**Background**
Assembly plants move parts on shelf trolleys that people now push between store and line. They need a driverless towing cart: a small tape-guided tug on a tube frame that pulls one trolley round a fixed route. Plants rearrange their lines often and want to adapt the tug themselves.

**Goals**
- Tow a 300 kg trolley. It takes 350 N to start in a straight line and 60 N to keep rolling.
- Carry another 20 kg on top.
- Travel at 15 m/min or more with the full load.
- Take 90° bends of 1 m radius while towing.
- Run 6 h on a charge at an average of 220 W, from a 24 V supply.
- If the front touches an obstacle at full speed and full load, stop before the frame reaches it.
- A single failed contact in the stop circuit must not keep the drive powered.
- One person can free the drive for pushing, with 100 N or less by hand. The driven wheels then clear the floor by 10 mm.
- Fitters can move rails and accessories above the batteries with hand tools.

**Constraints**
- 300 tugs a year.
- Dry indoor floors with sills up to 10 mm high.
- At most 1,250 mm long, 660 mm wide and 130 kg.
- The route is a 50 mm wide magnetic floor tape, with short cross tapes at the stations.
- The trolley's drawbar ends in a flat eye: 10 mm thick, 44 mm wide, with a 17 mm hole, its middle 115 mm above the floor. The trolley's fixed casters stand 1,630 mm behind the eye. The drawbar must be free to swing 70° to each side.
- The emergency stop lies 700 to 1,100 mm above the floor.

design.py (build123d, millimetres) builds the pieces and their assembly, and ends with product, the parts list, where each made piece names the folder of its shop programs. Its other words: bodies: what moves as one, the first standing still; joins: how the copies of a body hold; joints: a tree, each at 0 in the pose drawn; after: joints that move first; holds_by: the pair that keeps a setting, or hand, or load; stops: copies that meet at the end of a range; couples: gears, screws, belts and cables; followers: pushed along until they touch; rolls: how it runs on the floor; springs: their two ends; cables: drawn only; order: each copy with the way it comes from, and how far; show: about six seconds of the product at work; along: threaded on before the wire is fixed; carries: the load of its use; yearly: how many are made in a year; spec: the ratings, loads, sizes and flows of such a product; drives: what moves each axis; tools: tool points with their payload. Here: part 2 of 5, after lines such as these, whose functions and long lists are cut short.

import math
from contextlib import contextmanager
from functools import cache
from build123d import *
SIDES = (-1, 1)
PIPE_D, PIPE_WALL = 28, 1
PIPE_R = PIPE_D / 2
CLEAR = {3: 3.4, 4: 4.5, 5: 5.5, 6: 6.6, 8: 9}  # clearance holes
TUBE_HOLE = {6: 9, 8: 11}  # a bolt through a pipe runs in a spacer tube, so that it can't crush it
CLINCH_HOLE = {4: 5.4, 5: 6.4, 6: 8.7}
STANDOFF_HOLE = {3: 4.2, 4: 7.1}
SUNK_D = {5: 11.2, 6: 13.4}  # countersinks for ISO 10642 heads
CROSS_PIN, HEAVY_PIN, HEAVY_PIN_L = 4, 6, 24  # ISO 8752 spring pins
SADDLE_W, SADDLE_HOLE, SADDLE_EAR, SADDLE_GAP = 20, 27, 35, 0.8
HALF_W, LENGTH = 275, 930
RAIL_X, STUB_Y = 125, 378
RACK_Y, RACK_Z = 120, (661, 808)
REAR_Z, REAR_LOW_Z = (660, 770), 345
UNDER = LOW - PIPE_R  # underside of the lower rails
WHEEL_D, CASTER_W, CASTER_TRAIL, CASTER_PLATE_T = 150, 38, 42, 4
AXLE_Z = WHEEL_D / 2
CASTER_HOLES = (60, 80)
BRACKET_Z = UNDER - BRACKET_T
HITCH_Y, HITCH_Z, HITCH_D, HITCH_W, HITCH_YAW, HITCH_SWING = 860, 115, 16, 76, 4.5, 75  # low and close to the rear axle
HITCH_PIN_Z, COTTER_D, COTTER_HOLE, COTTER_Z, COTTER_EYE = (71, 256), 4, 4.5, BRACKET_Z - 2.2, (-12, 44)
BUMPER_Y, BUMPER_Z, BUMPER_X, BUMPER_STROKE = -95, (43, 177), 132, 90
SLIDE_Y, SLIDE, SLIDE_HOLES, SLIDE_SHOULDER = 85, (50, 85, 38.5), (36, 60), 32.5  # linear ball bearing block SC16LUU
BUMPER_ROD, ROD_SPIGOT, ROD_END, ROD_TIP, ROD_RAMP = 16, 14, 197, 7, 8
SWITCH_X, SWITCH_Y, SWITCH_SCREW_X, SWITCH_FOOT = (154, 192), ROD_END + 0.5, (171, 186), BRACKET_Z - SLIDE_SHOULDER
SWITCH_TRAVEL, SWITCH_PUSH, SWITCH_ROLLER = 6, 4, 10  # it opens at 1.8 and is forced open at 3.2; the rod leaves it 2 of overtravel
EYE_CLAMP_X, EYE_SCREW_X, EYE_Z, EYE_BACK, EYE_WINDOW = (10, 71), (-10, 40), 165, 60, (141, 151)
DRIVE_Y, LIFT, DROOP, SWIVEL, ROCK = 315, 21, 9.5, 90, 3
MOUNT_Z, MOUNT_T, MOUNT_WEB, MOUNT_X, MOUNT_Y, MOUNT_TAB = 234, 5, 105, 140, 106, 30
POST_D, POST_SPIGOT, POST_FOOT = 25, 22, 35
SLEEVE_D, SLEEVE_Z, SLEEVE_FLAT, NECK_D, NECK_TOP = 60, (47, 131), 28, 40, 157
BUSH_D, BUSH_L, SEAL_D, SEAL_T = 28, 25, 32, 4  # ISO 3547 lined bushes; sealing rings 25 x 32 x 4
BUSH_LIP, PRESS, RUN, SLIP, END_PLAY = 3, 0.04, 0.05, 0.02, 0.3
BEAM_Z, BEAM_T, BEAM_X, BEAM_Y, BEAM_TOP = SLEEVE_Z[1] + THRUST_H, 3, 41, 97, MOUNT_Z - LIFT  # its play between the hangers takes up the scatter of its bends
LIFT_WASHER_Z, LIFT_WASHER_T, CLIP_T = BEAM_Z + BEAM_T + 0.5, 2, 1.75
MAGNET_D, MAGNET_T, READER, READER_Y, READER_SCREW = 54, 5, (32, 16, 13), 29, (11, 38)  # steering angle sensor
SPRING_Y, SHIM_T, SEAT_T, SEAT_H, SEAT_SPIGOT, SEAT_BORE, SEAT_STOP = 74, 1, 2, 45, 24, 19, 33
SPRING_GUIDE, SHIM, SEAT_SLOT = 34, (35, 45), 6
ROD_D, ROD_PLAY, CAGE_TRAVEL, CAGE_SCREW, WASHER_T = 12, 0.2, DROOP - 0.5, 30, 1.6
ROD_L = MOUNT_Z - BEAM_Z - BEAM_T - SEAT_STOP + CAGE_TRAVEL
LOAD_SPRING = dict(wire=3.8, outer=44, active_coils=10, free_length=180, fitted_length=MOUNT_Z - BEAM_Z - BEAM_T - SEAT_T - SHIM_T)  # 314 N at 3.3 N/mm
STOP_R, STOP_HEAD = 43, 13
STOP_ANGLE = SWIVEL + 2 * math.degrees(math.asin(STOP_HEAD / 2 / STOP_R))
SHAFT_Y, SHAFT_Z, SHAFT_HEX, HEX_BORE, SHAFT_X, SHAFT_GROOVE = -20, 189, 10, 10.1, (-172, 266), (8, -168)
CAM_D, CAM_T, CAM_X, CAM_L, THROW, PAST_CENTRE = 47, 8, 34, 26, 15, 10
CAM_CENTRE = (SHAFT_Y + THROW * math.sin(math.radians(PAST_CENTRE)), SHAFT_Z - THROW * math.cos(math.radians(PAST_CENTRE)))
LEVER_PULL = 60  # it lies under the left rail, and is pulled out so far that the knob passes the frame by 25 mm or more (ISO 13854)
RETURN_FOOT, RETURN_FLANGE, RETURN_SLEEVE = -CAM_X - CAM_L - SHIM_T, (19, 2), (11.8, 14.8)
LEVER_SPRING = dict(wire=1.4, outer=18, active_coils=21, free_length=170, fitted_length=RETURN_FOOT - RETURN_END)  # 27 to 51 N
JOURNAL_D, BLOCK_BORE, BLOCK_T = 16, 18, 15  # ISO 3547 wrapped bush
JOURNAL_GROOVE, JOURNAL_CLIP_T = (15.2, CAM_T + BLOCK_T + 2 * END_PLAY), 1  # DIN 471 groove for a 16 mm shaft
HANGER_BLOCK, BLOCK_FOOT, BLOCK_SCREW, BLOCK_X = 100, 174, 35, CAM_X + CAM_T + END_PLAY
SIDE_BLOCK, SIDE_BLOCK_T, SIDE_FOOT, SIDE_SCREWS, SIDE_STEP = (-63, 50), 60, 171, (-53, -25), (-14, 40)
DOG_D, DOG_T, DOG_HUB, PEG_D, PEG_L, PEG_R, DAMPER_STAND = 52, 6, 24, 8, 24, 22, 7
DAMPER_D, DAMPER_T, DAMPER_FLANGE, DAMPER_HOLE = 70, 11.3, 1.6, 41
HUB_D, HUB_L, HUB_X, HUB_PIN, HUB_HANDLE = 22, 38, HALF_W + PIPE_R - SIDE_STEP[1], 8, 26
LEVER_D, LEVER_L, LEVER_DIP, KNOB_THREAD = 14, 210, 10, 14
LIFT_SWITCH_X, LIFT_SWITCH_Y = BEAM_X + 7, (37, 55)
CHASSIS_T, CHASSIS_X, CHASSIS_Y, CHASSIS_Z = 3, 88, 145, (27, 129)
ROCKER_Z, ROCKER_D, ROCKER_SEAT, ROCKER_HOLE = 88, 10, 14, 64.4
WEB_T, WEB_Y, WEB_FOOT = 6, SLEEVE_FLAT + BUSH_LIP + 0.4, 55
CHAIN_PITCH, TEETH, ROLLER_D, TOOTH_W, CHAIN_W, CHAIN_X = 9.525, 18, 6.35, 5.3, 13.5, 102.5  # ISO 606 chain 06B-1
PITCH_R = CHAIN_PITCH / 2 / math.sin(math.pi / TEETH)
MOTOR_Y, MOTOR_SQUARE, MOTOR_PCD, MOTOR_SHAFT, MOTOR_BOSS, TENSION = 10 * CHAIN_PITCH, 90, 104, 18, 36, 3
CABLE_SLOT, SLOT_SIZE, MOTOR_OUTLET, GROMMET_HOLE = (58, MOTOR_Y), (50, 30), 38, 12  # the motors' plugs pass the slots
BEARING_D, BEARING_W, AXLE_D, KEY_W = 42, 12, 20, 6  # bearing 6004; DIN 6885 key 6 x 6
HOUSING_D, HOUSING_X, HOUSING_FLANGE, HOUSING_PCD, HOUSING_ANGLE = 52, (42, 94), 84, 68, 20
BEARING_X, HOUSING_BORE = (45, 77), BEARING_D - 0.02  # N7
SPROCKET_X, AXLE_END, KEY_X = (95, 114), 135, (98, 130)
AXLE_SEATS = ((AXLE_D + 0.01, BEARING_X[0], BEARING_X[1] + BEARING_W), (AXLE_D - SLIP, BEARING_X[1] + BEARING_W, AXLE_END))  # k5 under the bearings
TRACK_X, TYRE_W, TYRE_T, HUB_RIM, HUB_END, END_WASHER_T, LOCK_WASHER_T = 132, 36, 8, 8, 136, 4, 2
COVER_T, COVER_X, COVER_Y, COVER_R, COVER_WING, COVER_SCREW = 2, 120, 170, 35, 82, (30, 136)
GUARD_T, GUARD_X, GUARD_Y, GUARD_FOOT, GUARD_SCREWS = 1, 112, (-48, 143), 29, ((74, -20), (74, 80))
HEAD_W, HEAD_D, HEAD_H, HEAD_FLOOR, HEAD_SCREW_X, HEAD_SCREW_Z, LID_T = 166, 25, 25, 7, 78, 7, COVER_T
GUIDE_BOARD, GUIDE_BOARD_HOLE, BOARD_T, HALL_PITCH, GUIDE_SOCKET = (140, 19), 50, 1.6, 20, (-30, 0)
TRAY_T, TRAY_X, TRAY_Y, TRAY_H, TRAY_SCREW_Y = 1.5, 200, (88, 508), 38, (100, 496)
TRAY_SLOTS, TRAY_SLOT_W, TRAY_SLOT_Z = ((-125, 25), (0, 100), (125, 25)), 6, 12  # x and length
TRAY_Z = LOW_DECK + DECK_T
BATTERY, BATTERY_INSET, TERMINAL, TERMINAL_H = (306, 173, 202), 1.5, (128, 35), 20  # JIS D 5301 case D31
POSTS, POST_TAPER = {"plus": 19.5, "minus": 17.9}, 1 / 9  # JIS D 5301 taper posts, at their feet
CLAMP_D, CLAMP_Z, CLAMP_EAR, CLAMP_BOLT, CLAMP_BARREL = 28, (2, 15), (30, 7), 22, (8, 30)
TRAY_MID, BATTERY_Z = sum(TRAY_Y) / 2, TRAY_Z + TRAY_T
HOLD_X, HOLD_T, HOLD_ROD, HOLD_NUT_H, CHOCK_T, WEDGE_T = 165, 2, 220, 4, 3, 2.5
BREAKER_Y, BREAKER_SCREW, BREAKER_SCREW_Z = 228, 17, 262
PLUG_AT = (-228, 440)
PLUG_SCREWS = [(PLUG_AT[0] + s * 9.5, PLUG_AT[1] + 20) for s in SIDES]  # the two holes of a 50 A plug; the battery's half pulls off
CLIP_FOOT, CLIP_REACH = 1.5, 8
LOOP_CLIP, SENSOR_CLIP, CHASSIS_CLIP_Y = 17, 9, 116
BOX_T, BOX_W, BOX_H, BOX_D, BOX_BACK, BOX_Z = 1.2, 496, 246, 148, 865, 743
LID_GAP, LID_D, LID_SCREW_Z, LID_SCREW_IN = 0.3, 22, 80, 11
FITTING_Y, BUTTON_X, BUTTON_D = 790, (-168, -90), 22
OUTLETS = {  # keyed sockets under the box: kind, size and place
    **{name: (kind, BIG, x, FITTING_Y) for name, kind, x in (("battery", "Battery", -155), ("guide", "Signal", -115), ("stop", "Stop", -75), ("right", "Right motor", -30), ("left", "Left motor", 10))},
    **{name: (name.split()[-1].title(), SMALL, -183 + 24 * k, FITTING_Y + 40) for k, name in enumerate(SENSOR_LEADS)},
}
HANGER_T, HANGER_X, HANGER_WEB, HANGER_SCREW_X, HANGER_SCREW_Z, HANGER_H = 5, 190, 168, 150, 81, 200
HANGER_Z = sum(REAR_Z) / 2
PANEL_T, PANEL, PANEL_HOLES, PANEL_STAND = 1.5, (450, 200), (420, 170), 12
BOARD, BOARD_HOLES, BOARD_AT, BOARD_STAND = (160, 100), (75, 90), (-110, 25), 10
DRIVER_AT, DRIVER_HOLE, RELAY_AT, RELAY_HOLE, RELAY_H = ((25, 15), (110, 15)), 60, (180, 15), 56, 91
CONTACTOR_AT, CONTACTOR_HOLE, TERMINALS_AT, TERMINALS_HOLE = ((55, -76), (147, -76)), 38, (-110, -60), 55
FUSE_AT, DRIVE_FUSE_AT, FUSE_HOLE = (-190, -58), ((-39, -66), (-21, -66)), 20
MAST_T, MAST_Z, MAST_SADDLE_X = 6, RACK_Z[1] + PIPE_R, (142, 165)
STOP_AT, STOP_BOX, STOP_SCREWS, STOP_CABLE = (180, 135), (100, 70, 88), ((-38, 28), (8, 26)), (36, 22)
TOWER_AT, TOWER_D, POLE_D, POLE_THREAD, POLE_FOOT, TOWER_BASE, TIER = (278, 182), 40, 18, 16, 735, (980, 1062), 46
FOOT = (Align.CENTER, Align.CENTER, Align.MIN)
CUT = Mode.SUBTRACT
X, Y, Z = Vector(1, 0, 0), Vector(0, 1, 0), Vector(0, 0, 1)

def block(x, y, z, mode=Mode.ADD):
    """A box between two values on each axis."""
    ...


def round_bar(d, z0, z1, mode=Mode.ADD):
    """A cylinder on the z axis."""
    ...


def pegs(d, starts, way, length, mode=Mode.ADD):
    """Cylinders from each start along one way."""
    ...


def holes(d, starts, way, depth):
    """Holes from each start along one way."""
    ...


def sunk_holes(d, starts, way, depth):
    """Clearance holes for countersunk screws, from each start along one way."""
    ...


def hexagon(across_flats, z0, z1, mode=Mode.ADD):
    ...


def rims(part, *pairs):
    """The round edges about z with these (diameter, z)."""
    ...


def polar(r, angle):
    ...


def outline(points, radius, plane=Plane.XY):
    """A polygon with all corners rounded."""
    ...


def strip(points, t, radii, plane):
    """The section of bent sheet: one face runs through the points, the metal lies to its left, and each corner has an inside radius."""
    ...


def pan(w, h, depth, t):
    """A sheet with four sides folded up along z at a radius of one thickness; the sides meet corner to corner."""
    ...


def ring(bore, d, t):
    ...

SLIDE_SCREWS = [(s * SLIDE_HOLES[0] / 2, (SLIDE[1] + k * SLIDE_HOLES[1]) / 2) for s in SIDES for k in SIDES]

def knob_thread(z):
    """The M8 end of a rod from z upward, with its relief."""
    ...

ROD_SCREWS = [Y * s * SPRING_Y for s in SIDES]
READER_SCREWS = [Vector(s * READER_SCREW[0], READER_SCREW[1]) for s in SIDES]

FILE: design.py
def make_spring_beam():
    """Channel that the springs press on the thrust bearing. The eccentrics run in the windows of its sides, and it slides between the hangers, which take the swivel stops' torque"""
    t, x, y = BEAM_T, BEAM_X, BEAM_Y
    front, rear = 2 * SHAFT_Y - CAM_CENTRE[0] - CAM_D / 2 - 1, SHAFT_Y + THROW + CAM_D / 2 + 1
    top = CAM_CENTRE[1] + CAM_D / 2 + DROOP  # with the lever down, the wheels are free to follow the floor
    with BuildPart() as p:
        extrude(strip([(-x, BEAM_TOP), (-x, BEAM_Z), (x, BEAM_Z), (x, BEAM_TOP)], t, 2 * t, Plane.XZ), y, both=True)
        chamfer(p.edges().filter_by(Axis.X).group_by(Axis.Z)[-1], 40)
        for s in SIDES:
            with BuildSketch(Plane.YZ.offset(s * (x - 3 * t - 1))):
                with Locations(((front + rear) / 2, top)):
                    RectangleRounded(rear - front, 2 * CAM_D, CAM_D / 2 + 1, align=(Align.CENTER, Align.MAX))
            extrude(amount=s * x, mode=CUT)
        round_bar(NECK_D + 0.5, BEAM_Z, BEAM_Z + t, CUT)
        with BuildSketch(Plane.XY.offset(BEAM_Z)):  # slots, so that no torque reaches the spring seats
            with Locations(*ROD_SCREWS):
                SlotCenterToCenter(SEAT_SLOT, SEAT_SPIGOT + 0.3)
        extrude(amount=t, mode=CUT)
        holes(3, [v + Z * BEAM_Z for v in READER_SCREWS], Z, t)
        holes(CLEAR[8], [(0, -STOP_R, BEAM_Z)], Z, t)
    return p.part


def make_spring_seat():
    """Centres a load spring on the beam and slides on its guide rod; a washer on the rod's end catches its inner shoulder and cages the spring"""
    with BuildPart() as p:
        round_bar(SEAT_SPIGOT, -BEAM_T, 0)
        round_bar(SHIM[1], 0, SEAT_T)
        round_bar(SPRING_GUIDE, SEAT_T, SEAT_H)
        round_bar(ROD_D, -BEAM_T, SEAT_H, CUT)
        round_bar(SEAT_BORE, -BEAM_T, SEAT_STOP, CUT)
        chamfer(rims(p, (SPRING_GUIDE, SEAT_H), (ROD_D, SEAT_H), (SEAT_SPIGOT, -BEAM_T)), 1)
    return p.part


def make_guide_rod():
    """Hangs from the mounting plate at z = 0; its head centres the spring, and the screw in its foot cages it"""
    with BuildPart() as p:
        round_bar(ROD_D - ROD_PLAY, -ROD_L, 0)
        round_bar(SPRING_GUIDE, -10, 0)
        chamfer(rims(p, (ROD_D - ROD_PLAY, -ROD_L), (SPRING_GUIDE, -10)), 1)
        for d, spare in ((6, 0), (5, 4)):
            round_bar(d, -13 - spare, 0, CUT)
            round_bar(d, -ROD_L, CAGE_SCREW + spare - ROD_L, CUT)
    return p.part


def make_load_spring():
    return ring(LOAD_SPRING["outer"] - 2 * LOAD_SPRING["wire"], LOAD_SPRING["outer"], LOAD_SPRING["fitted_length"])


def make_cam_shaft():
    """Hexagon bar along z, which is the tug's x. It carries the lever's hub, and slides in both eccentrics, the damper and the stop dog"""
    (z0, z1), (groove, seat) = SHAFT_X, SHAFT_GROOVE
    with BuildPart() as p:
        hexagon(SHAFT_HEX, seat + 1.05, z1)
        round_bar(groove, seat, seat + 1.05)  # DIN 6799 groove
        round_bar(SHAFT_HEX - 0.5, z0, seat)
        chamfer(rims(p, (SHAFT_HEX - 0.5, z0)), 1)
        holes(CROSS_PIN, [(0, SHAFT_HEX, HUB_X + HUB_PIN)], -Y, 2 * SHAFT_HEX)
    return p.part


@cache
def eccentric_blank():
    """The eccentric as turned, before its bore is broached."""
    groove, seat = JOURNAL_GROOVE
    with BuildPart() as p:
        pegs(CAM_D, [(THROW, 0, 0)], Z, CAM_T)
        round_bar(JOURNAL_D - RUN, CAM_T, CAM_L)
        chamfer(rims(p, (JOURNAL_D - RUN, CAM_L)), 0.4)
        with Locations((0, 0, seat)):
            add(ring(groove, JOURNAL_D + 2, JOURNAL_CLIP_T + 0.1), mode=CUT)
        round_bar(SHAFT_HEX, 0, CAM_L, CUT)
    return p.part


def make_eccentric():
    """Its hub is the journal in a hanger; bore along z, throw along x"""
    with BuildPart() as p:
        add(eccentric_blank())
        hexagon(HEX_BORE, 0, CAM_L, CUT)
    return p.part


def make_shaft_hanger():
    """Carries an eccentric, whose hub runs along z, under the mounting plate, and guides one side of the beam; +y is up"""
    top = MOUNT_Z - SHAFT_Z
    with BuildPart() as p:
        block((-HANGER_BLOCK / 2, HANGER_BLOCK / 2), (BLOCK_FOOT - SHAFT_Z, top), (0, BLOCK_T))
        round_bar(BLOCK_BORE, 0, BLOCK_T, CUT)
        for d, depth in ((6, 14), (5, 17)):
            holes(d, [(s * BLOCK_SCREW, top, BLOCK_T / 2) for s in SIDES], -Y, depth)
    return p.part


def make_shaft_block():
    """Carries the stop dog, its peg and the damper under the left rail. z = 0 is its outer face, and the lever lies in its step"""
    (x0, x1), foot, top, (edge, depth) = SIDE_BLOCK, SIDE_FOOT - SHAFT_Z, UNDER - SHAFT_Z, SIDE_STEP
    with BuildPart() as p:
        block((x0, x1), (foot, top), (-SIDE_BLOCK_T, 0))
        block((edge, x1), (foot, top), (-depth, 0), CUT)
        round_bar(BLOCK_BORE, -SIDE_BLOCK_T, 0, CUT)
        holes(PEG_D, [(PEG_R, 0, 0)], -Z, SIDE_BLOCK_T)
        for d, length in ((6, 15), (5, 18)):
            holes(d, [(x, top, -PIPE_R) for x in SIDE_SCREWS], -Y, length)
        for d, length in ((5, 13), (4.2, 16)):
            holes(d, [(s * DAMPER_HOLE, 0, -SIDE_BLOCK_T) for s in SIDES], Z, length)
    return p.part


@cache
def dog_blank():
    """The stop dog as turned: a journal above z = 0, and a disc under it."""
    with BuildPart() as p:
        round_bar(DOG_D, -DOG_T, 0)
        round_bar(JOURNAL_D - RUN, 0, BLOCK_T)
        chamfer(rims(p, (JOURNAL_D - RUN, BLOCK_T)), 0.4)
        round_bar(SHAFT_HEX, -DOG_T, BLOCK_T, CUT)
    return p.part


def dog_outline():
    """Half a disc on a hub, less the peg's radius, with x the way of the throw."""
    with BuildSketch() as s:
        Circle(DOG_D / 2)
        split(bisect_by=Plane(origin=polar(PEG_D / 2, 180 - PAST_CENTRE), z_dir=polar(1, 180 - PAST_CENTRE)))
        Circle(DOG_HUB / 2)
        fillet(s.vertices().filter_by(lambda v: abs(math.hypot(v.X, v.Y) - DOG_HUB / 2) < 1e-3 and v.X < 0.5 * DOG_HUB / 2), 4.5)
    return s.sketch


def make_stop_dog():
    """The cam shaft's outer journal; its two faces meet the peg at the ends of the lever's swing"""
    with BuildPart() as p:
        add(dog_blank())
        extrude(dog_outline(), DOG_D, both=True, mode=Mode.INTERSECT)
        hexagon(HEX_BORE, -DOG_T, BLOCK_T, CUT)
    return p.part


def make_spring_sleeve():
    """Seats and guides the lever's return spring, and ends the pull; z = 0 lies on the clip"""
    (bore, d), (flange, t) = RETURN_SLEEVE, RETURN_FLANGE
    length = t + LEVER_SPRING["fitted_length"] - LEVER_PULL
    with BuildPart() as p:
        round_bar(flange, 0, t)
        round_bar(d, t, length)
        round_bar(bore, 0, length, CUT)
        chamfer(rims(p, (d, length)), 0.4)
    return p.part


def make_lever_spring():
    return ring(LEVER_SPRING["outer"] - 2 * LEVER_SPRING["wire"], LEVER_SPRING["outer"], LEVER_SPRING["fitted_length"])


@cache
def lever_hub_blank():
    """The hub as turned."""
    with BuildPart() as p:
        round_bar(HUB_D, 0, HUB_L)
        chamfer(rims(p, (HUB_D, 0), (HUB_D, HUB_L)), 0.8)
        round_bar(SHAFT_HEX, 0, HUB_L, CUT)
    return p.part


HUB_HANDLE_WAY, HUB_PIN_WAY = (polar(1, angle - PAST_CENTRE - LEVER_DIP) for angle in (90, 180))


def make_lever_hub():
    """Along z on the end of the cam shaft, with x the way of the throw; the handle is pinned in it past that end"""
    with BuildPart() as p:
        add(lever_hub_blank())
        hexagon(HEX_BORE, 0, HUB_L, CUT)
        for d, z, way in ((CROSS_PIN, HUB_PIN, Y), (LEVER_D, HUB_HANDLE, HUB_HANDLE_WAY), (CROSS_PIN, HUB_HANDLE, HUB_PIN_WAY)):
            holes(d, [Z * z - way * HUB_D], way, 2 * HUB_D)
    return p.part


def make_lever_handle():
    """Along z from the cam shaft's axis"""
    d = LEVER_D - RUN
    with BuildPart() as p:
        round_bar(d, -HUB_D / 2, LEVER_L)
        knob_thread(LEVER_L)
        chamfer(rims(p, (d, -HUB_D / 2), (8, LEVER_L + KNOB_THREAD)), 1)
        holes(CROSS_PIN, [(LEVER_D, 0, 0)], -X, 2 * LEVER_D)
    return p.part


# ---------------------------------------------------------------- drive chassis

MOTOR_SCREWS = [polar(MOTOR_PCD / 2, 45 + 90 * k) for k in range(4)]
HOUSING_SCREWS = [polar(HOUSING_PCD / 2, up * 90 + s * HOUSING_ANGLE) for up in SIDES for s in SIDES]
SWIVEL_STOPS = [polar(STOP_R, -90 + s * STOP_ANGLE) for s in SIDES]
CABLE_SLOTS = [(-s * CABLE_SLOT[0], s * CABLE_SLOT[1]) for s in SIDES]
COVER_SCREWS = [(s * COVER_SCREW[0], k * COVER_SCREW[1]) for s in SIDES for k in SIDES]
TOP_NUTS = [*COVER_SCREWS, *[(s * x, s * y) for s in SIDES for x, y in GUARD_SCREWS], (LOOP_CLIP / 2 + CLIP_REACH, CHASSIS_CLIP_Y)]


def make_chassis():
    """An upturned channel. Each cheek takes an axle housing and, in slots that tension the chain, a gearmotor"""
    t, x, y, (z0, z1) = CHASSIS_T, CHASSIS_X, CHASSIS_Y, CHASSIS_Z
    with BuildPart() as p:
        extrude(strip([(x, z0), (x, z1), (-x, z1), (-x, z0)], t, t, Plane.XZ), y, both=True)
        fillet(p.edges().filter_by(Axis.X).group_by(Axis.Z)[0], 6)
        for s in SIDES:
            cheek = Plane(origin=(s * x, 0, AXLE_Z), x_dir=(0, s, 0), z_dir=(s, 0, 0))
            with BuildSketch(cheek):
                Circle(HOUSING_D / 2 + 0.15)
                with Locations(*HOUSING_SCREWS):
                    Circle(CLINCH_HOLE[5] / 2)
                with Locations((MOTOR_Y + y / 2 - TENSION, 0)):
                    SlotCenterToCenter(y, MOTOR_BOSS + 1)
                with Locations(*[v + X * MOTOR_Y for v in MOTOR_SCREWS]):
                    SlotCenterToCenter(TENSION, CLEAR[8])
            extrude(amount=-t, mode=CUT)
        with BuildSketch(Plane.XY.offset(z1)):
            Circle(ROCKER_HOLE / 2)
            with Locations(*CABLE_SLOTS):
                SlotOverall(*SLOT_SIZE, rotation=90)
            with Locations(*SWIVEL_STOPS):
                Circle(CLEAR[8] / 2)
            with Locations(*TOP_NUTS):
                Circle(CLINCH_HOLE[4] / 2)
        extrude(amount=-t, mode=CUT)
    return p.part


def make_chassis_web():
    """Welded across the chassis; its origin is on the rocker pin"""
    x, top = CHASSIS_X - CHASSIS_T, CHASSIS_Z[1] - CHASSIS_T - ROCKER_Z
    with BuildPart() as p:
        with BuildSketch() as s:
            with Locations((0, top)):
                Rectangle(2 * x, top + ROCKER_Z - WEB_FOOT, align=(Align.CENTER, Align.MAX))
            chamfer(s.vertices().group_by(Axis.Y)[-1], 6)
            with Locations((0, top)):  # clears the sleeve's hole in the top
                Rectangle(30, 12, mode=CUT)
            Circle(ROCKER_SEAT / 2, mode=CUT)
        extrude(amount=WEB_T)
    return p.part


def make_axle_housing():
    """Along z, which counts from the middle of the drive unit"""
    z0, z1 = HOUSING_X
    with BuildPart() as p:
        round_bar(HOUSING_D, z0, z1)
        round_bar(HOUSING_FLANGE, CHASSIS_X, z1)
        round_bar(36, z0, z1, CUT)
        round_bar(HOUSING_BORE, BEARING_X[0], z1, CUT)
        chamfer(rims(p, (HOUSING_D, z0), (HOUSING_BORE, z1), (HOUSING_FLANGE, z1)), 0.8)
        round_bar(44.5, BEARING_X[1] + BEARING_W, BEARING_X[1] + BEARING_W + CLIP_T + 0.1, CUT)  # DIN 472 groove for a 42 mm bore
        sunk_holes(5, [v + Z * z1 for v in HOUSING_SCREWS], -Z, z1 - CHASSIS_X)  # flush heads leave the chain its lane
    return p.part


def make_axle():
    with BuildPart() as p:
        round_bar(25, BEARING_X[0] - 5, BEARING_X[0])
        for seat in AXLE_SEATS:
            round_bar(*seat)
        chamfer(rims(p, (25, BEARING_X[0] - 5), (AXLE_D - SLIP, AXLE_END)), 0.8)
        round_bar(8, AXLE_END - 16, AXLE_END, CUT)
        round_bar(6.8, AXLE_END - 21, AXLE_END, CUT)
        with BuildSketch(Plane.YZ.offset(AXLE_D / 2 - 3.5)):
            with Locations((0, sum(KEY_X) / 2)):
                SlotOverall(KEY_X[1] - KEY_X[0], KEY_W, rotation=90)
        extrude(amount=KEY_W, mode=CUT)
    return p.part


def make_bearing_spacer():
    with BuildPart() as p:
        round_bar(25, 0, BEARING_X[1] - BEARING_X[0] - BEARING_W)
        round_bar(AXLE_D + 0.2, 0, BEARING_X[1] - BEARING_X[0] - BEARING_W, CUT)
    return p.part


def make_sprocket_spacer():
    with BuildPart() as p:
        round_bar(25, 0, SPROCKET_X[0] - BEARING_X[1] - BEARING_W)
        round_bar(AXLE_D + 0.2, 0, SPROCKET_X[0] - BEARING_X[1] - BEARING_W, CUT)
    return p.part


RIM_D = WHEEL_D - 2 * TYRE_T


@cache
def wheel_blank():
    """The hub as turned; z = 0 is the middle of the tread, and its outer side is dished."""
    half = TYRE_W / 2
    with BuildPart() as p:
        round_bar(RIM_D, -half, half)
        round_bar(RIM_D - 2 * HUB_RIM, HUB_END - TRACK_X, half, CUT)
        round_bar(AXLE_D, -half, half, CUT)
        chamfer(rims(p, (AXLE_D, -half), (RIM_D - 2 * HUB_RIM, half)), 0.8)
    return p.part


def make_wheel_hub():
    with BuildPart() as p:
        add(wheel_blank())
        block((0, AXLE_D / 2 + 2.8), (-KEY_W / 2, KEY_W / 2), (-TYRE_W / 2, TYRE_W / 2), CUT)
    return p.part


def make_tyre():
    """Crowned urethane tread, moulded on the hub."""
    half, r = TYRE_W / 2, WHEEL_D / 2
    with BuildPart() as p:
        with BuildSketch(Plane.XZ) as s:
            with BuildLine():
                Polyline((r - 1.5, half), (RIM_D / 2, half), (RIM_D / 2, -half), (r - 1.5, -half))
                ThreePointArc((r - 1.5, -half), (r, 0), (r - 1.5, half))
            make_face()
            fillet(s.vertices().group_by(Axis.X)[-1], 3)
        revolve(axis=Axis.Z)
    return p.part


def make_drive_cover():
    """Wraps one end of the chassis; the front one carries the guide head, so it is non-magnetic."""
    t, x, y, (z0, z1) = COVER_T, COVER_X, COVER_Y, CHASSIS_Z
    with BuildPart() as p:
        skirt = strip([(-x, -COVER_WING), (-x, -y), (x, -y), (x, -COVER_WING)], t, COVER_R, Plane.XY.offset(z0 + 1))
        extrude(skirt, z1 - z0 - 6, dir=Z)
        lip = strip([(10 - COVER_SCREW[1], z1 + t), (-y, z1 + t), (-y, z1 - 10)], t, t, Plane.YZ)
        extrude(lip, x - t - COVER_R - 1, both=True)
        holes(CLEAR[4], [(s * COVER_SCREW[0], -COVER_SCREW[1], z1) for s in SIDES], Z, t)
        holes(CLEAR[4], [(s * HEAD_SCREW_X, -y, HEAD_Z + HEAD_SCREW_Z) for s in SIDES], Y, t)
    return p.part


def make_chain_guard():
    """Shuts a chain in against the chassis cheek; the sprockets' hubs stand through it"""
    t, x, (y0, y1), top, inner = GUARD_T, GUARD_X, GUARD_Y, CHASSIS_Z[1] + GUARD_T, CHASSIS_X + 1
    with BuildPart() as p:
        channel = strip([(inner, GUARD_FOOT), (x, GUARD_FOOT), (x, top), (GUARD_SCREWS[0][0] - 7, top)], t, t, Plane.XZ.offset(-y1))
        extrude(channel, y1 - y0 - 2 * t, dir=-Y)
        end = strip([(inner, y0), (x, y0), (x, y0 + 8)], t, t, Plane.XY.offset(GUARD_FOOT + 2 * t))
        extrude(end, top - GUARD_FOOT - 4 * t, dir=Z)
        block((0, CHASSIS_X - 1), (COVER_SCREW[1] - 12, y1), (top - t, top), CUT)  # clears the cover's lip
        holes(44, [(x, y, AXLE_Z) for y in (0, MOTOR_Y)], -X, t)
        holes(CLEAR[4], [(*v, top) for v in GUARD_SCREWS], -Z, t)
    return p.part


HEAD_Y, HEAD_Z = COVER_T + HEAD_D / 2 - COVER_Y, 28


def make_guide_housing():
    """Non-magnetic trough for the Hall sensor board"""
    with BuildPart() as p:
        Box(HEAD_W, HEAD_D, HEAD_H, align=FOOT)
        with BuildSketch(Plane.XY.offset(HEAD_FLOOR)):
            RectangleRounded(GUIDE_BOARD[0] + 3, GUIDE_BOARD[1] + 2, 4.5)
        extrude(amount=HEAD_H, mode=CUT)
        holes(3, [(s * GUIDE_BOARD_HOLE, 0, 0) for s in SIDES], Z, HEAD_FLOOR)
        holes(3, [(s * HEAD_SCREW_X, 0, HEAD_H) for s in SIDES], -Z, 8)
        holes(2.5, [(s * HEAD_SCREW_X, 0, HEAD_H) for s in SIDES], -Z, 11)
        holes(4, [(s * HEAD_SCREW_X, -HEAD_D / 2, HEAD_SCREW_Z) for s in SIDES], Y, 10)
        holes(3.3, [(s * HEAD_SCREW_X, -HEAD_D / 2, HEAD_SCREW_Z) for s in SIDES], Y, 13)
    return p.part


def make_guide_lid():
    with BuildPart() as p:
        with BuildSketch():
            RectangleRounded(HEAD_W, HEAD_D - 1, 2)
            with Locations(*[(s * HEAD_SCREW_X, 0) for s in SIDES]):
                Circle(CLEAR[3] / 2, mode=CUT)
            with Locations(GUIDE_SOCKET):
                Circle(GROMMET_HOLE / 2, mode=CUT)
        extrude(amount=LID_T)
    return p.part


def make_guide_board():
    with BuildPart() as p:
        with BuildSketch():
            RectangleRounded(*GUIDE_BOARD, 4)
            with Locations(*[(s * GUIDE_BOARD_HOLE, 0) for s in SIDES]):
                Circle(3.2 / 2, mode=CUT)
        extrude(amount=BOARD_T)
    return p.part


# ---------------------------------------------------------------- battery tray, control box and mast


def make_battery_tray():
    with BuildPart() as p:
        add(pan(2 * TRAY_X, TRAY_Y[1] - TRAY_Y[0], TRAY_H, TRAY_T))
        with BuildSketch(Plane.XZ.offset(TRAY_MID - TRAY_Y[0])):
            for x, length in TRAY_SLOTS:
                with Locations((x, TRAY_SLOT_Z)):
                    SlotOverall(length, TRAY_SLOT_W)
        extrude(amount=-TRAY_T, mode=CUT)
        holes(CLEAR[6], [(s * RAIL_X, y - TRAY_MID, 0) for s in SIDES for y in TRAY_SCREW_Y], Z, TRAY_T)
        holes(CLINCH_HOLE[6], [(s * HOLD_X, 0, 0) for s in SIDES], Z, TRAY_T)
        holes(CLEAR[4], [(-TRAY_X, BREAKER_Y + s * BREAKER_SCREW - TRAY_MID, BREAKER_SCREW_Z - TRAY_Z) for s in SIDES], X, TRAY_T)
    return p.part


def make_battery_chock():
    """Lies in one end of the tray, round a battery's foot; the origin is the middle of the tray"""
    x, y, back = BATTERY[0] / 2 - BATTERY_INSET + 0.2, BATTERY[1] - BATTERY_INSET + 0.2, TRAY_Y[1] - TRAY_MID - 4
    with BuildPart() as p:
        extrude(outline([(-x - 14, back), (-x - 14, y - 25), (-x, y - 25), (-x, y), (x, y), (x, y - 25), (x + 14, y - 25), (x + 14, back)], 3), CHOCK_T)
        holes(CLEAR[6], [(s * RAIL_X, TRAY_SCREW_Y[1] - TRAY_MID, 0) for s in SIDES], Z, CHOCK_T)
    return p.part


def make_battery_clamp():
    """Channel that presses both batteries into the tray."""
    t = HOLD_T
    with BuildPart() as p:
        extrude(strip([(-20, 14), (-20, 0), (20, 0), (20, 14)], t, t, Plane.YZ), HOLD_X + 13, both=True)
        holes(CLEAR[6], [(s * HOLD_X, 0, 0) for s in SIDES], Z, t)
    return p.part


HANGER_SCREWS = [(s * HANGER_SCREW_X, HANGER_Z + k * HANGER_SCREW_Z - BOX_Z) for s in SIDES for k in SIDES]
PANEL_SCREWS = [(s * PANEL_HOLES[0] / 2, k * PANEL_HOLES[1] / 2) for s in SIDES for k in SIDES]
BOARD_SCREWS = [(BOARD_AT[0] + s * BOARD_HOLES[0], BOARD_AT[1] + k * BOARD_HOLES[1] / 2) for s in (-1, 0, 1) for k in SIDES]
FITTING_IN = BOX_BACK - FITTING_Y
LID_W, LID_H = (v + 2 * (BOX_T + LID_GAP) for v in (BOX_W, BOX_H))


def make_control_box():
    """Its back lies on z = 0, and +y is up."""
    t, w, h = BOX_T, BOX_W / 2, BOX_H / 2
    with BuildPart() as p:
        add(pan(BOX_W, BOX_H, BOX_D, t))
        holes(CLINCH_HOLE[5], HANGER_SCREWS, Z, t)
        holes(STANDOFF_HOLE[4], PANEL_SCREWS, Z, t)
        for _, size, x, y in OUTLETS.values():
            holes(size[0] + 0.4, [(x, -h, BOX_BACK - y)], Y, t)
        holes(BUTTON_D + 0.4, [(x, h, FITTING_IN) for x in BUTTON_X], -Y, t)  # IEC 60947-5-1 hole for 22 mm devices
        holes(BUTTON_D + 0.4, [(-w, 0, FITTING_IN)], X, t)
        for s in SIDES:
            holes(CLINCH_HOLE[4], [(s * w, k * LID_SCREW_Z, BOX_D - LID_SCREW_IN) for k in SIDES], X * -s, t)
    return p.part


LID_FRONT = BOX_D + 2 * BOX_T


def make_box_lid():
    """Its screws go in from the sides, where a driver reaches them on the tug."""
    with BuildPart() as p:
        add(pan(LID_W, LID_H, LID_D, BOX_T))
        holes(CLEAR[4], [(-LID_W, k * LID_SCREW_Z, LID_FRONT - BOX_D + LID_SCREW_IN) for k in SIDES], X, 2 * LID_W)
    return p.part


def make_box_hanger():
    """Z section between the control box and the rear rails; z = 0 is halfway between the rails."""
    t, front, rear = HANGER_T, BOX_BACK, LENGTH - PIPE_R
    line = [(HANGER_SCREW_X - 12, front), (HANGER_WEB + t, front), (HANGER_WEB + t, rear - t), (HANGER_X + 16, rear - t)]
    with BuildPart() as p:
        extrude(strip(line, t, t, Plane.XY), HANGER_H / 2, both=True)
        holes(CLEAR[5], [(HANGER_SCREW_X, front, s * HANGER_SCREW_Z) for s in SIDES], Y, t)
        holes(5, [(HANGER_X, rear, z - HANGER_Z + s * SADDLE_HOLE) for z in REAR_Z for s in SIDES], -Y, t)
    return p.part


UNIT_SCREWS = (
    [(x, y + s * DRIVER_HOLE) for x, y in DRIVER_AT for s in SIDES]
    + [(x + s * CONTACTOR_HOLE, y) for x, y in CONTACTOR_AT for s in SIDES]
    + [(RELAY_AT[0], RELAY_AT[1] + s * RELAY_HOLE) for s in SIDES]
    + [(x, y + s * FUSE_HOLE) for x, y in (FUSE_AT, *DRIVE_FUSE_AT) for s in SIDES]
    + [(TERMINALS_AT[0] + s * TERMINALS_HOLE, TERMINALS_AT[1]) for s in SIDES]
)


def make_electronics_panel():
    with BuildPart() as p:
        with BuildSketch():
            RectangleRounded(*PANEL, 5)
        extrude(amount=PANEL_T)
        holes(CLEAR[4], PANEL_SCREWS, Z, PANEL_T)
        holes(STANDOFF_HOLE[3], BOARD_SCREWS, Z, PANEL_T)
        holes(CLINCH_HOLE[4], UNIT_SCREWS, Z, PANEL_T)
    return p.part


def make_controller_board():
    with BuildPart() as p:
        with BuildSketch():
            RectangleRounded(*BOARD, 3)
            with GridLocations(*BOARD_HOLES, 3, 2):
                Circle(3.2 / 2, mode=CUT)
        extrude(amount=BOARD_T)
    return p.part


def make_mast_plate():
    """Carries the stop button and the signal tower on the top rack rail."""
    x0, x1, y0, y1 = STOP_AT[0] - 51, TOWER_AT[0] + 18, RACK_Y - 37, TOWER_AT[1] + 18
    with BuildPart() as p:
        extrude(outline([(x0, y0), (x0 + 78, y0), (x0 + 78, RACK_Y + 20), (x1, RACK_Y + 20), (x1, y1), (x1 - 40, y1), (x1 - 66, y1 - 26), (x0, y1 - 26)], 4), MAST_T)
        holes(5, [(x, RACK_Y + s * SADDLE_HOLE, 0) for x in MAST_SADDLE_X for s in SIDES], Z, MAST_T)
        holes(CLEAR[4], [Vector(STOP_AT) + v for v in STOP_SCREWS], Z, MAST_T)
        holes(16, [Vector(STOP_AT) + STOP_CABLE], Z, MAST_T)
        holes(POLE_D + 0.5, [TOWER_AT], Z, MAST_T)
    return p.part


# ---------------------------------------------------------------- bought: standard parts

HEADS = {  # diameter and height of the head, width of the key
    "ISO4762": {3: (5.5, 3, 2.5), 4: (7, 4, 3), 5: (8.5, 5, 4), 6: (10, 6, 5), 8: (13, 8, 6)},
    "ISO7380": {3: (5.7, 1.65, 2), 4: (7.6, 2.2, 2.5), 5: (9.5, 2.75, 3), 6: (10.5, 3.3, 4), 8: (14, 4.4, 5)},
}
NUTS = {3: (5.5, 2.4, 4), 6: (10, 5.2, 7), 8: (13, 6.8, 9.2)}  # across flats, height, height with a nylon ring


@cache
def make_cap_screw(d, length):
    head, height, key = HEADS["ISO4762"][d]
    with BuildPart() as p:
        round_bar(d, -length, 0)
        round_bar(head, 0, height)
        hexagon(key, height * 0.45, height, CUT)
    return p.part


@cache
def make_button_screw(d, length):
    head, height, key = HEADS["ISO7380"][d]
    with BuildPart() as p:
        round_bar(d, -length, 0)
        Cone(head / 2, key * 0.65, height, align=FOOT)
        hexagon(key, height * 0.4, height, CUT)
    return p.part


@cache
def make_sunk_screw(d, length):
    height = (SUNK_D[d] - d) / 2
    with BuildPart() as p:
        round_bar(d, -length, -height)
        with Locations((0, 0, -height)):
            Cone(d / 2, SUNK_D[d] / 2, height, align=FOOT)
        hexagon(HEADS["ISO7380"][d][2], -0.7 * height, 0, CUT)
    return p.part


@cache
def make_hex_bolt(d, length):
    with BuildPart() as p:
        round_bar(d, -length, 0)
        hexagon(NUTS[d][0], 0, 2 * d / 3)
    return p.part


def make_tie_rod():
    with BuildPart() as p:
        round_bar(6, -HOLD_ROD, 0)
    return p.part


@cache
def make_tapping_screw(length):
    with BuildPart() as p:
        round_bar(4.2, -length, 0)
        round_bar(8, 0, 3.4)
        chamfer(rims(p, (8, 3.4), (4.2, -length)), 1.4)
    return p.part


@cache
def make_set_screw(length):
    with BuildPart() as p:
        round_bar(5, -length, 0)
        hexagon(2.5, -2, 0, CUT)
    return p.part


def thin_nut(d, across_flats, height):
    with BuildPart() as p:
        hexagon(across_flats, 0, height)
        round_bar(d, 0, height, CUT)
    return p.part


@cache
def make_nut(d):
    return thin_nut(d, *NUTS[d][:2])


@cache
def make_lock_nut(d):
    across_flats, height, top = NUTS[d]
    with BuildPart() as p:
        hexagon(across_flats, 0, height)
        round_bar(0.9 * across_flats, height, top)
        round_bar(d, 0, top, CUT)
    return p.part


@cache
def make_clinch_nut(d):
    body, height = {4: (7.9, 2), 5: (8.7, 2), 6: (11, 4)}[d]
    with BuildPart() as p:
        round_bar(CLINCH_HOLE[d], -0.9, 0)
        round_bar(body, 0, height)
        round_bar(d, -0.9, height, CUT)
    return p.part


def make_spacer_tube(d, length=PIPE_D):
    return ring(d + 0.4, TUBE_HOLE[d] - 0.1, length)


def make_spring_pin(d, length):
    """As it sits in its hole; free, it is 0.4 larger. Its slit is left out"""
    with BuildPart() as p:
        add(ring(0.6 * d, d + PRESS, length))
        chamfer(rims(p, (d + PRESS, 0), (d + PRESS, length)), 0.4)
    return p.part


def make_stop_peg():
    with BuildPart() as p:
        round_bar(PEG_D, 0, PEG_L)
        chamfer(rims(p, (PEG_D, 0), (PEG_D, PEG_L)), 0.8)
    return p.part

def make_spring_cotter():
    """Its straight leg runs along y through the hitch pin at the origin, and the other springs over the pin's side"""
    eye, hug, waist = Vector(COTTER_EYE), (HITCH_D + COTTER_D) / 2, 25
    near, far = hug + waist, waist - eye.X
    start = X.get_angle(eye) + math.degrees(math.acos((near**2 + eye.length**2 - far**2) / (2 * near * eye.length)))
    with BuildPart() as p:
        with BuildLine() as path:
            leg = Line((0, -22), (0, eye.Y))
            loop = TangentArc(leg @ 1, eye + (polar(near, start) - eye) * (-eye.X / far), tangent=Y)
            TangentArc(loop @ 1, polar(hug, start), tangent=loop % 1)
            grip = CenterArc((0, 0), hug, start, 210 - start)
            JernArc(grip @ 1, grip % 1, 1.5 * COTTER_D, -60)  # lead-in
        with BuildSketch(Plane(origin=leg @ 0, z_dir=Y)):
            Circle(COTTER_D / 2)
        sweep(path=path.line)
    return p.part


def make_swivel_seal():
    """Its two lips wipe the post"""
    with BuildPart() as p:
        add(ring(POST_D + 1, SEAL_D + PRESS, SEAL_T))
        with Locations((0, 0, 0.4), (0, 0, SEAL_T - 1.2)):
            add(ring(POST_D - 0.3, POST_D + 2, 0.8))
    return p.part


def make_rocker_pin():
    """ISO 7379 shoulder screw, 10 x 10 with an M8 thread; z = 0 is its shoulder"""
    with BuildPart() as p:
        round_bar(8, -13, 0)
        round_bar(ROCKER_D - RUN, 0, 10)
        round_bar(16, 10, 17)
        hexagon(5, 13, 17, CUT)
    return p.part


def circlip(inside, outside, t=CLIP_T, gap=4):
    with BuildPart() as p:
        add(ring(inside, outside, t))
        block((0, outside), (-gap / 2, gap / 2), (0, t), CUT)
    return p.part


def make_linear_bearing():
    """Along y, hung from z = 0; its ball rows are left out"""
    (w, length, h), axis = SLIDE, BUMPER_Z[1] - BRACKET_Z
    with BuildPart() as p:
        block((-w / 2, w / 2), (0, length), (-SLIDE_SHOULDER, 0))
        block((-12, 12), (0, length), (-h, 0))
        holes(BUMPER_ROD + RUN, [(0, 0, axis)], Y, length)
        holes(4.3, SLIDE_SCREWS, -Z, h)
    return p.part


def make_damper_rotor():
    with BuildPart() as p:
        round_bar(20, 0.5, DAMPER_T)
        round_bar(50, 4, 7)
        hexagon(HEX_BORE, 0, DAMPER_T, CUT)
    return p.part


def make_damper_case():
    """Its flange lies on z = 0"""
    with BuildPart() as p:
        with BuildSketch():
            SlotCenterToCenter(2 * DAMPER_HOLE, 13)
        extrude(amount=DAMPER_FLANGE)
        round_bar(DAMPER_D, 0, DAMPER_T)
        round_bar(20.1, 0, DAMPER_T, CUT)
        round_bar(50.4, 3.9, 7.1, CUT)
        holes(CLEAR[5], [(s * DAMPER_HOLE, 0, 0) for s in SIDES], Z, DAMPER_FLANGE)
    return p.part


def make_key():
    with BuildPart() as p:
        with BuildSketch(Plane.YZ.offset(AXLE_D / 2 - 3.5)):
            with Locations((0, sum(KEY_X) / 2)):
                SlotOverall(KEY_X[1] - KEY_X[0], KEY_W, rotation=90)
        extrude(amount=KEY_W)
    return p.part


@cache
def make_pipe_cap():
    """Plugs a pipe that ends at z = 0; its ribs press on the bore."""
    bore = PIPE_D - 2 * PIPE_WALL
    with BuildPart() as p:
        round_bar(bore - 1, -12, 0)
        for z in (-3, -6.5, -10):
            round_bar(bore + 0.6, z - 0.8, z)
        round_bar(PIPE_D, 0, 1.5)
        round_bar(bore - 4, -12, 0, CUT)
        chamfer(rims(p, (PIPE_D, 1.5)), 0.8)
    return p.part


def make_knob():
    with BuildPart() as p:
        with Locations((0, 0, 13)):
            Sphere(16)
        split(bisect_by=Plane.XY)
        round_bar(8, 0, 16, CUT)
    return p.part


def grommet(length, width, t, lip, wall):
    """Lines a round or oval hole in a sheet that lies from z = 0 to t"""
    with BuildPart() as p:
        for more, z0, z1, mode in ((2 * lip, -1.5, 0, Mode.ADD), (0, 0, t, Mode.ADD), (2 * lip, t, t + 1.5, Mode.ADD), (-2 * wall, -1.5, t + 1.5, CUT)):
            with BuildSketch(Plane.XY.offset(z0)):
                SlotOverall(length + more, width + more, rotation=90) if length > width else Circle((width + more) / 2)
            extrude(amount=z1 - z0, mode=mode)
    return p.part


def clip_height(d):
    return d / 2 + CLIP_FOOT


@cache
def make_cable_clip(d):
    """A lined P clip that stands on z = 0; its loop runs along y"""
    screw = d / 2 + CLIP_REACH
    with BuildPart() as p:
        pegs(d + 2 * CLIP_FOOT, [(0, -6, clip_height(d))], Y, 12)
        block((-2, screw + 6), (-6, 6), (0, CLIP_FOOT))
        holes(d, [(0, -6, clip_height(d) + 0.2)], Y, 12)
        holes(CLEAR[4], [(screw, 0, 0)], Z, CLIP_FOOT)
    return p.part


# ---------------------------------------------------------------- bought: casters; z = 0 is the top of the plate

CASTER_DROP, FORK_X, FORK_T = BRACKET_Z - AXLE_Z, 22, 3


def caster_plate():
    with BuildSketch() as s:
        RectangleRounded(CASTER_HOLES[0] + 24, CASTER_HOLES[1] + 22, 8)
        with GridLocations(*CASTER_HOLES, 2, 2):
            Circle(CLEAR[8] / 2, mode=CUT)
    extrude(s.sketch, -CASTER_PLATE_T)


def fork_legs(top, width, trail, drop):
    """Two legs from a crown at z = top down to an axle bolt."""
    for s in SIDES:
        with BuildSketch(Plane.YZ.offset(s * (FORK_X + FORK_T / 2) - FORK_T / 2)) as leg:
            Polygon((-width, top), (-width, top - 14), (trail - 16, -drop - 14), (trail + 16, -drop - 14), (max(width, trail + 4), top - 40), (width, top), align=None)
            fillet(leg.vertices().group_by(Axis.Y)[0], 13)
        extrude(leg.sketch, FORK_T)
    pegs(12, [(-FORK_X - 10, trail, -drop)], X, 2 * FORK_X + 20)
    for s in SIDES:
        with BuildSketch(Plane(origin=(s * (FORK_X + FORK_T), trail, -drop), z_dir=X * s)) as nut:
            RegularPolygon(9, 6, major_radius=False)
        extrude(nut.sketch, 6)


def make_caster_top():
    with BuildPart() as p:
        caster_plate()
        round_bar(68, -10, -CASTER_PLATE_T)
        round_bar(16, -24, -10)
        round_bar(30, -28, -24)
    return p.part


def make_caster_fork():
    with BuildPart() as p:
        round_bar(72, -23.9, -10)
        fillet(rims(p, (72, -10)), 4)
        block((-FORK_X - FORK_T, FORK_X + FORK_T), (-30, 30), (-23.9, -16))
        fork_legs(-16, 30, CASTER_TRAIL, CASTER_DROP)
        block((-FORK_X, FORK_X), (-30, FORK_T - 30), (-30, -16))
        round_bar(16.1, -24, -10, CUT)
    return p.part


def make_rigid_fork():
    with BuildPart() as p:
        caster_plate()
        fork_legs(-CASTER_PLATE_T, 30, 0, CASTER_DROP)
    return p.part


def caster_hub(d):
    with BuildPart() as p:
        round_bar(d - 30, -CASTER_W / 2, CASTER_W / 2)
        for s in SIDES:
            with Locations((0, 0, s * 12.5 - 6.5)):
                add(ring(40, d - 42, 13), mode=CUT)
        round_bar(40, 0.3 - FORK_X, FORK_X - 0.3)
        round_bar(12.1, -FORK_X, FORK_X, CUT)
    return p.part


def caster_tyre(d):
    with BuildPart() as p:
        round_bar(d, -CASTER_W / 2, CASTER_W / 2)
        fillet(p.edges().filter_by(GeomType.CIRCLE), 7)
        round_bar(d - 30, -CASTER_W / 2, CASTER_W / 2, CUT)
    return p.part


# ---------------------------------------------------------------- bought: drive

MOTOR_L = (58, 115, 155)  # gearhead, motor and brake, behind the mounting face at z = 0


def make_gearmotor():
    with BuildPart() as p:
        with BuildSketch():
            RectangleRounded(MOTOR_SQUARE, MOTOR_SQUARE, 6)
        extrude(amount=-MOTOR_L[0] - 12)
        round_bar(86, -MOTOR_L[1], -MOTOR_L[0])
        round_bar(70, -MOTOR_L[2], -MOTOR_L[1])
        round_bar(MOTOR_BOSS, 0, CHASSIS_T)
        block((-12, 12), (25, MOTOR_OUTLET), (-MOTOR_L[2], 24 - MOTOR_L[2]))  # cable outlet
        round_bar(MOTOR_SHAFT + 0.1, -25, CHASSIS_T, CUT)
        round_bar(26, -25, -19, CUT)
        holes(8, MOTOR_SCREWS, -Z, 16)
    return p.part


def make_motor_shaft():
    """The gearhead's output, with the key that comes with it."""
    with BuildPart() as p:
        round_bar(MOTOR_SHAFT - SLIP, -24.9, SPROCKET_X[1] - CHASSIS_X + CHASSIS_T)
        round_bar(25.8, -24.9, -19.1)
        block((0, MOTOR_SHAFT / 2 + 2.5), (-KEY_W / 2, KEY_W / 2), (6, 26))
    return p.part


def sprocket(bore, hub_from):
    """18 teeth for 06B chain, on a keyed hub; z counts from the middle of the drive unit."""
    with BuildPart() as p:
        with BuildSketch(Plane.XY.offset(CHAIN_X - TOOTH_W / 2)):
            Circle(PITCH_R + 2.3)
            with PolarLocations(PITCH_R, TEETH, start_angle=90):
                Circle(ROLLER_D / 2 + 0.06, mode=CUT)
                Polygon((-1.6, -2.8), (3, -5.5), (3, 5.5), (-1.6, 2.8), align=None, mode=CUT)
        extrude(amount=TOOTH_W)
        round_bar(40, hub_from, SPROCKET_X[1])
        round_bar(bore, hub_from, SPROCKET_X[1], CUT)
        block((0, bore / 2 + 2.8), (-KEY_W / 2, KEY_W / 2), (hub_from, SPROCKET_X[1]), CUT)
    return p.part


SET_SCREW_X = 94


def make_motor_sprocket():
    with BuildPart() as p:
        add(sprocket(MOTOR_SHAFT, SET_SCREW_X - 4))
        holes(5, [(-20, 0, SET_SCREW_X)], X, 20)
    return p.part


def make_chain():
    """38 links, riveted endless, round the axle at the origin and the motor shaft on +x."""
    step = 360 / TEETH
    rollers = [polar(PITCH_R, 90 + step * k) for k in range(TEETH // 2 + 1)]
    rollers += [X * MOTOR_Y - v for v in rollers] + [Vector(CHAIN_PITCH * k, s * PITCH_R) for k in range(1, 10) for s in SIDES]
    with BuildPart() as p:
        for z in (CHAIN_X - 5.5, CHAIN_X + 2.9):
            with BuildSketch(Plane.XY.offset(z)):
                with Locations((MOTOR_Y / 2, 0)):
                    SlotCenterToCenter(MOTOR_Y, 2 * PITCH_R + 8.2)
                    SlotCenterToCenter(MOTOR_Y, 2 * PITCH_R - 8.2, mode=CUT)
            extrude(amount=2.6)
        pegs(ROLLER_D, [v + Z * (CHAIN_X - 2.9) for v in rollers], Z, 5.8)
        pegs(3.3, [v + Z * (CHAIN_X - CHAIN_W / 2) for v in rollers], Z, CHAIN_W)
    return p.part


# ---------------------------------------------------------------- bought: electrics


def case(x, y, z, radius):
    """A housing with rounded upright corners."""
    with BuildSketch(Plane.XY.offset(z[0])) as s:
        with Locations((sum(x) / 2, sum(y) / 2)):
            RectangleRounded(x[1] - x[0], y[1] - y[0], radius)
    extrude(s.sketch, z[1] - z[0])


def taper_post(foot, mode=Mode.ADD):
    Cone(foot / 2, (foot - TERMINAL_H * POST_TAPER) / 2, TERMINAL_H, align=FOOT, mode=mode)


def make_battery():
    w, d, h = BATTERY
    with BuildPart() as p:
        case((BATTERY_INSET - w / 2, w / 2 - BATTERY_INSET), (BATTERY_INSET - d / 2, d / 2 - BATTERY_INSET), (0, h - 24), 5)
        case((-w / 2, w / 2), (-d / 2, d / 2), (h - 24, h), 6)
        for s, foot in zip(SIDES, POSTS.values()):
            with Locations((s * TERMINAL[0], TERMINAL[1], h)):
                taper_post(foot)
    return p.part


def make_battery_handle():
    with BuildPart() as p:
        extrude(strip([(-60, 0), (-52, 12), (52, 12), (60, 0)], 4, 6, Plane.XZ), 10, both=True)
        split(bisect_by=Plane.XY.offset(2.3))
    return p.part


def make_post_clamp(pole):
    """Slit collar on a battery's post, whose foot is at z = 0. A bolt draws its ears shut, and the lead is crimped in the barrel on +x"""
    (ear, half), (barrel, reach), middle = CLAMP_EAR, CLAMP_BARREL, sum(CLAMP_Z) / 2
    with BuildPart() as p:
        round_bar(CLAMP_D, *CLAMP_Z)
        block((-ear, 0), (-half, half), CLAMP_Z)
        pegs(barrel, [(0, 0, middle)], X, reach)
        taper_post(POSTS[pole] - PRESS, CUT)
        block((-ear, 0), (-1, 1), CLAMP_Z, CUT)
        holes(CLEAR[6], [(-CLAMP_BOLT, -half, middle)], Y, 2 * half)
    return p.part


def make_terminal_boot():
    """Hood over a post and its clamp; two lips snap under the collar"""
    r, ear, (z0, z1) = CLAMP_D / 2, CLAMP_EAR[0] + 0.5, CLAMP_Z
    with BuildPart() as p:
        case((-ear - 2, r + 8), (-r - 2, r + 2), (0.5, TERMINAL_H + 3), 4)
        fillet(p.edges().group_by(Axis.Z)[-1], 3)
        block((-ear, r), (-r, r), (z0, z1), CUT)
        block((-ear, r), (0.7 - r, r - 0.7), (0, z0), CUT)
        block((0, r + 8), (-CLAMP_BARREL[0] / 2, CLAMP_BARREL[0] / 2), (0, (z0 + z1 + CLAMP_BARREL[0]) / 2), CUT)
        round_bar(POSTS["plus"], 0, TERMINAL_H + 1, CUT)
    return p.part


def make_breaker():
    """x = 0 lies on the tray's wall, z = 0 is level with its floor."""
    with BuildPart() as p:
        case((0, 38), (-28, 28), (2, 158), 3)
        block((12, 26), (-36, -28), (110, 122))  # toggle
        holes(4, [(0, s * BREAKER_SCREW, BREAKER_SCREW_Z - BATTERY_Z) for s in SIDES], X, 10)
    return p.part


def make_power_plug():
    """A mated pair of two-pole plugs, as one piece"""
    with BuildPart() as p:
        case((-18, 18), (-40, 40), (0, 16), 2)
        case((-19, 19), (-9, 9), (0, 19), 2)
        holes(3.6, [Vector(v) - PLUG_AT for v in PLUG_SCREWS], Z, 16)
    return p.part


def make_bumper_switch():
    with BuildPart() as p:
        case(SWITCH_X, (SWITCH_Y - 8, SWITCH_Y + 8), (SWITCH_FOOT, BRACKET_Z), 2)
        holes(8.1, [(SWITCH_X[0], SWITCH_Y, BUMPER_Z[1])], X, 4)
        holes(11.2, [(SWITCH_X[0] + 4, SWITCH_Y, BUMPER_Z[1])], X, 2 + SWITCH_TRAVEL)
        holes(4.2, [(x, SWITCH_Y, SWITCH_FOOT) for x in SWITCH_SCREW_X], Z, SLIDE_SHOULDER)
    return p.part


def make_switch_plunger():
    """It points along -x, and its roller stands at the ramp of the bumper rod"""
    roller, collar = BUMPER_X + (BUMPER_ROD + SWITCH_ROLLER) / 2 - SWITCH_PUSH, SWITCH_X[0] + 6
    with BuildPart() as p:
        pegs(11, [(collar, SWITCH_Y, BUMPER_Z[1])], -X, 2)
        pegs(8, [(collar, SWITCH_Y, BUMPER_Z[1])], -X, collar - roller)
        pegs(SWITCH_ROLLER, [(roller, SWITCH_Y, BUMPER_Z[1] - 2)], Z, 4)
    return p.part


def make_angle_sensor():
    """Stands on the beam at z = 0, and reads the magnet ring on the sleeve's neck across a 2 mm gap"""
    w, d, h = READER
    with BuildPart() as p:
        case((-w / 2, w / 2), (READER_Y, READER_Y + d), (0, h), 2)
        holes(3.2, READER_SCREWS, Z, h)
    return p.part


def make_lift_switch():
    """Flat inductive switch that sees the side of the raised beam"""
    with BuildPart() as p:
        block((LIFT_SWITCH_X - 5, LIFT_SWITCH_X + 5), (LIFT_SWITCH_Y[0] - 5, LIFT_SWITCH_Y[1] + 5), (MOUNT_Z - 15, MOUNT_Z))
        holes(CLEAR[3], [(LIFT_SWITCH_X, y, MOUNT_Z) for y in LIFT_SWITCH_Y], -Z, 15)
    return p.part


def make_obstacle_sensor():
    """Its back lies on z = 0, and it looks along +z. Its flat fan, 70 deg wide and 4 high, passes under the top bar and between the uprights."""
    with BuildPart() as p:
        case((-45, 45), (-27, 21), (0, 30), 5)
        case((-36, 36), [z - EYE_Z for z in EYE_WINDOW], (30, 32), 2)
        holes(4, [(x - sum(EYE_SCREW_X) / 2, 0, 0) for x in EYE_SCREW_X], Z, 10)
    return p.part


def make_marker_sensor():
    """M18 barrel; z = 0 is the underside of its hexagon."""
    with BuildPart() as p:
        round_bar(18, -19, 36)
        hexagon(24, 0, 5)
        round_bar(8, 36, 44)
    return p.part


def socket_face(size):
    """How far a socket's hexagon and its coupling thread stand out from the box."""
    return size[0] / 5, size[0] / 5 + 10
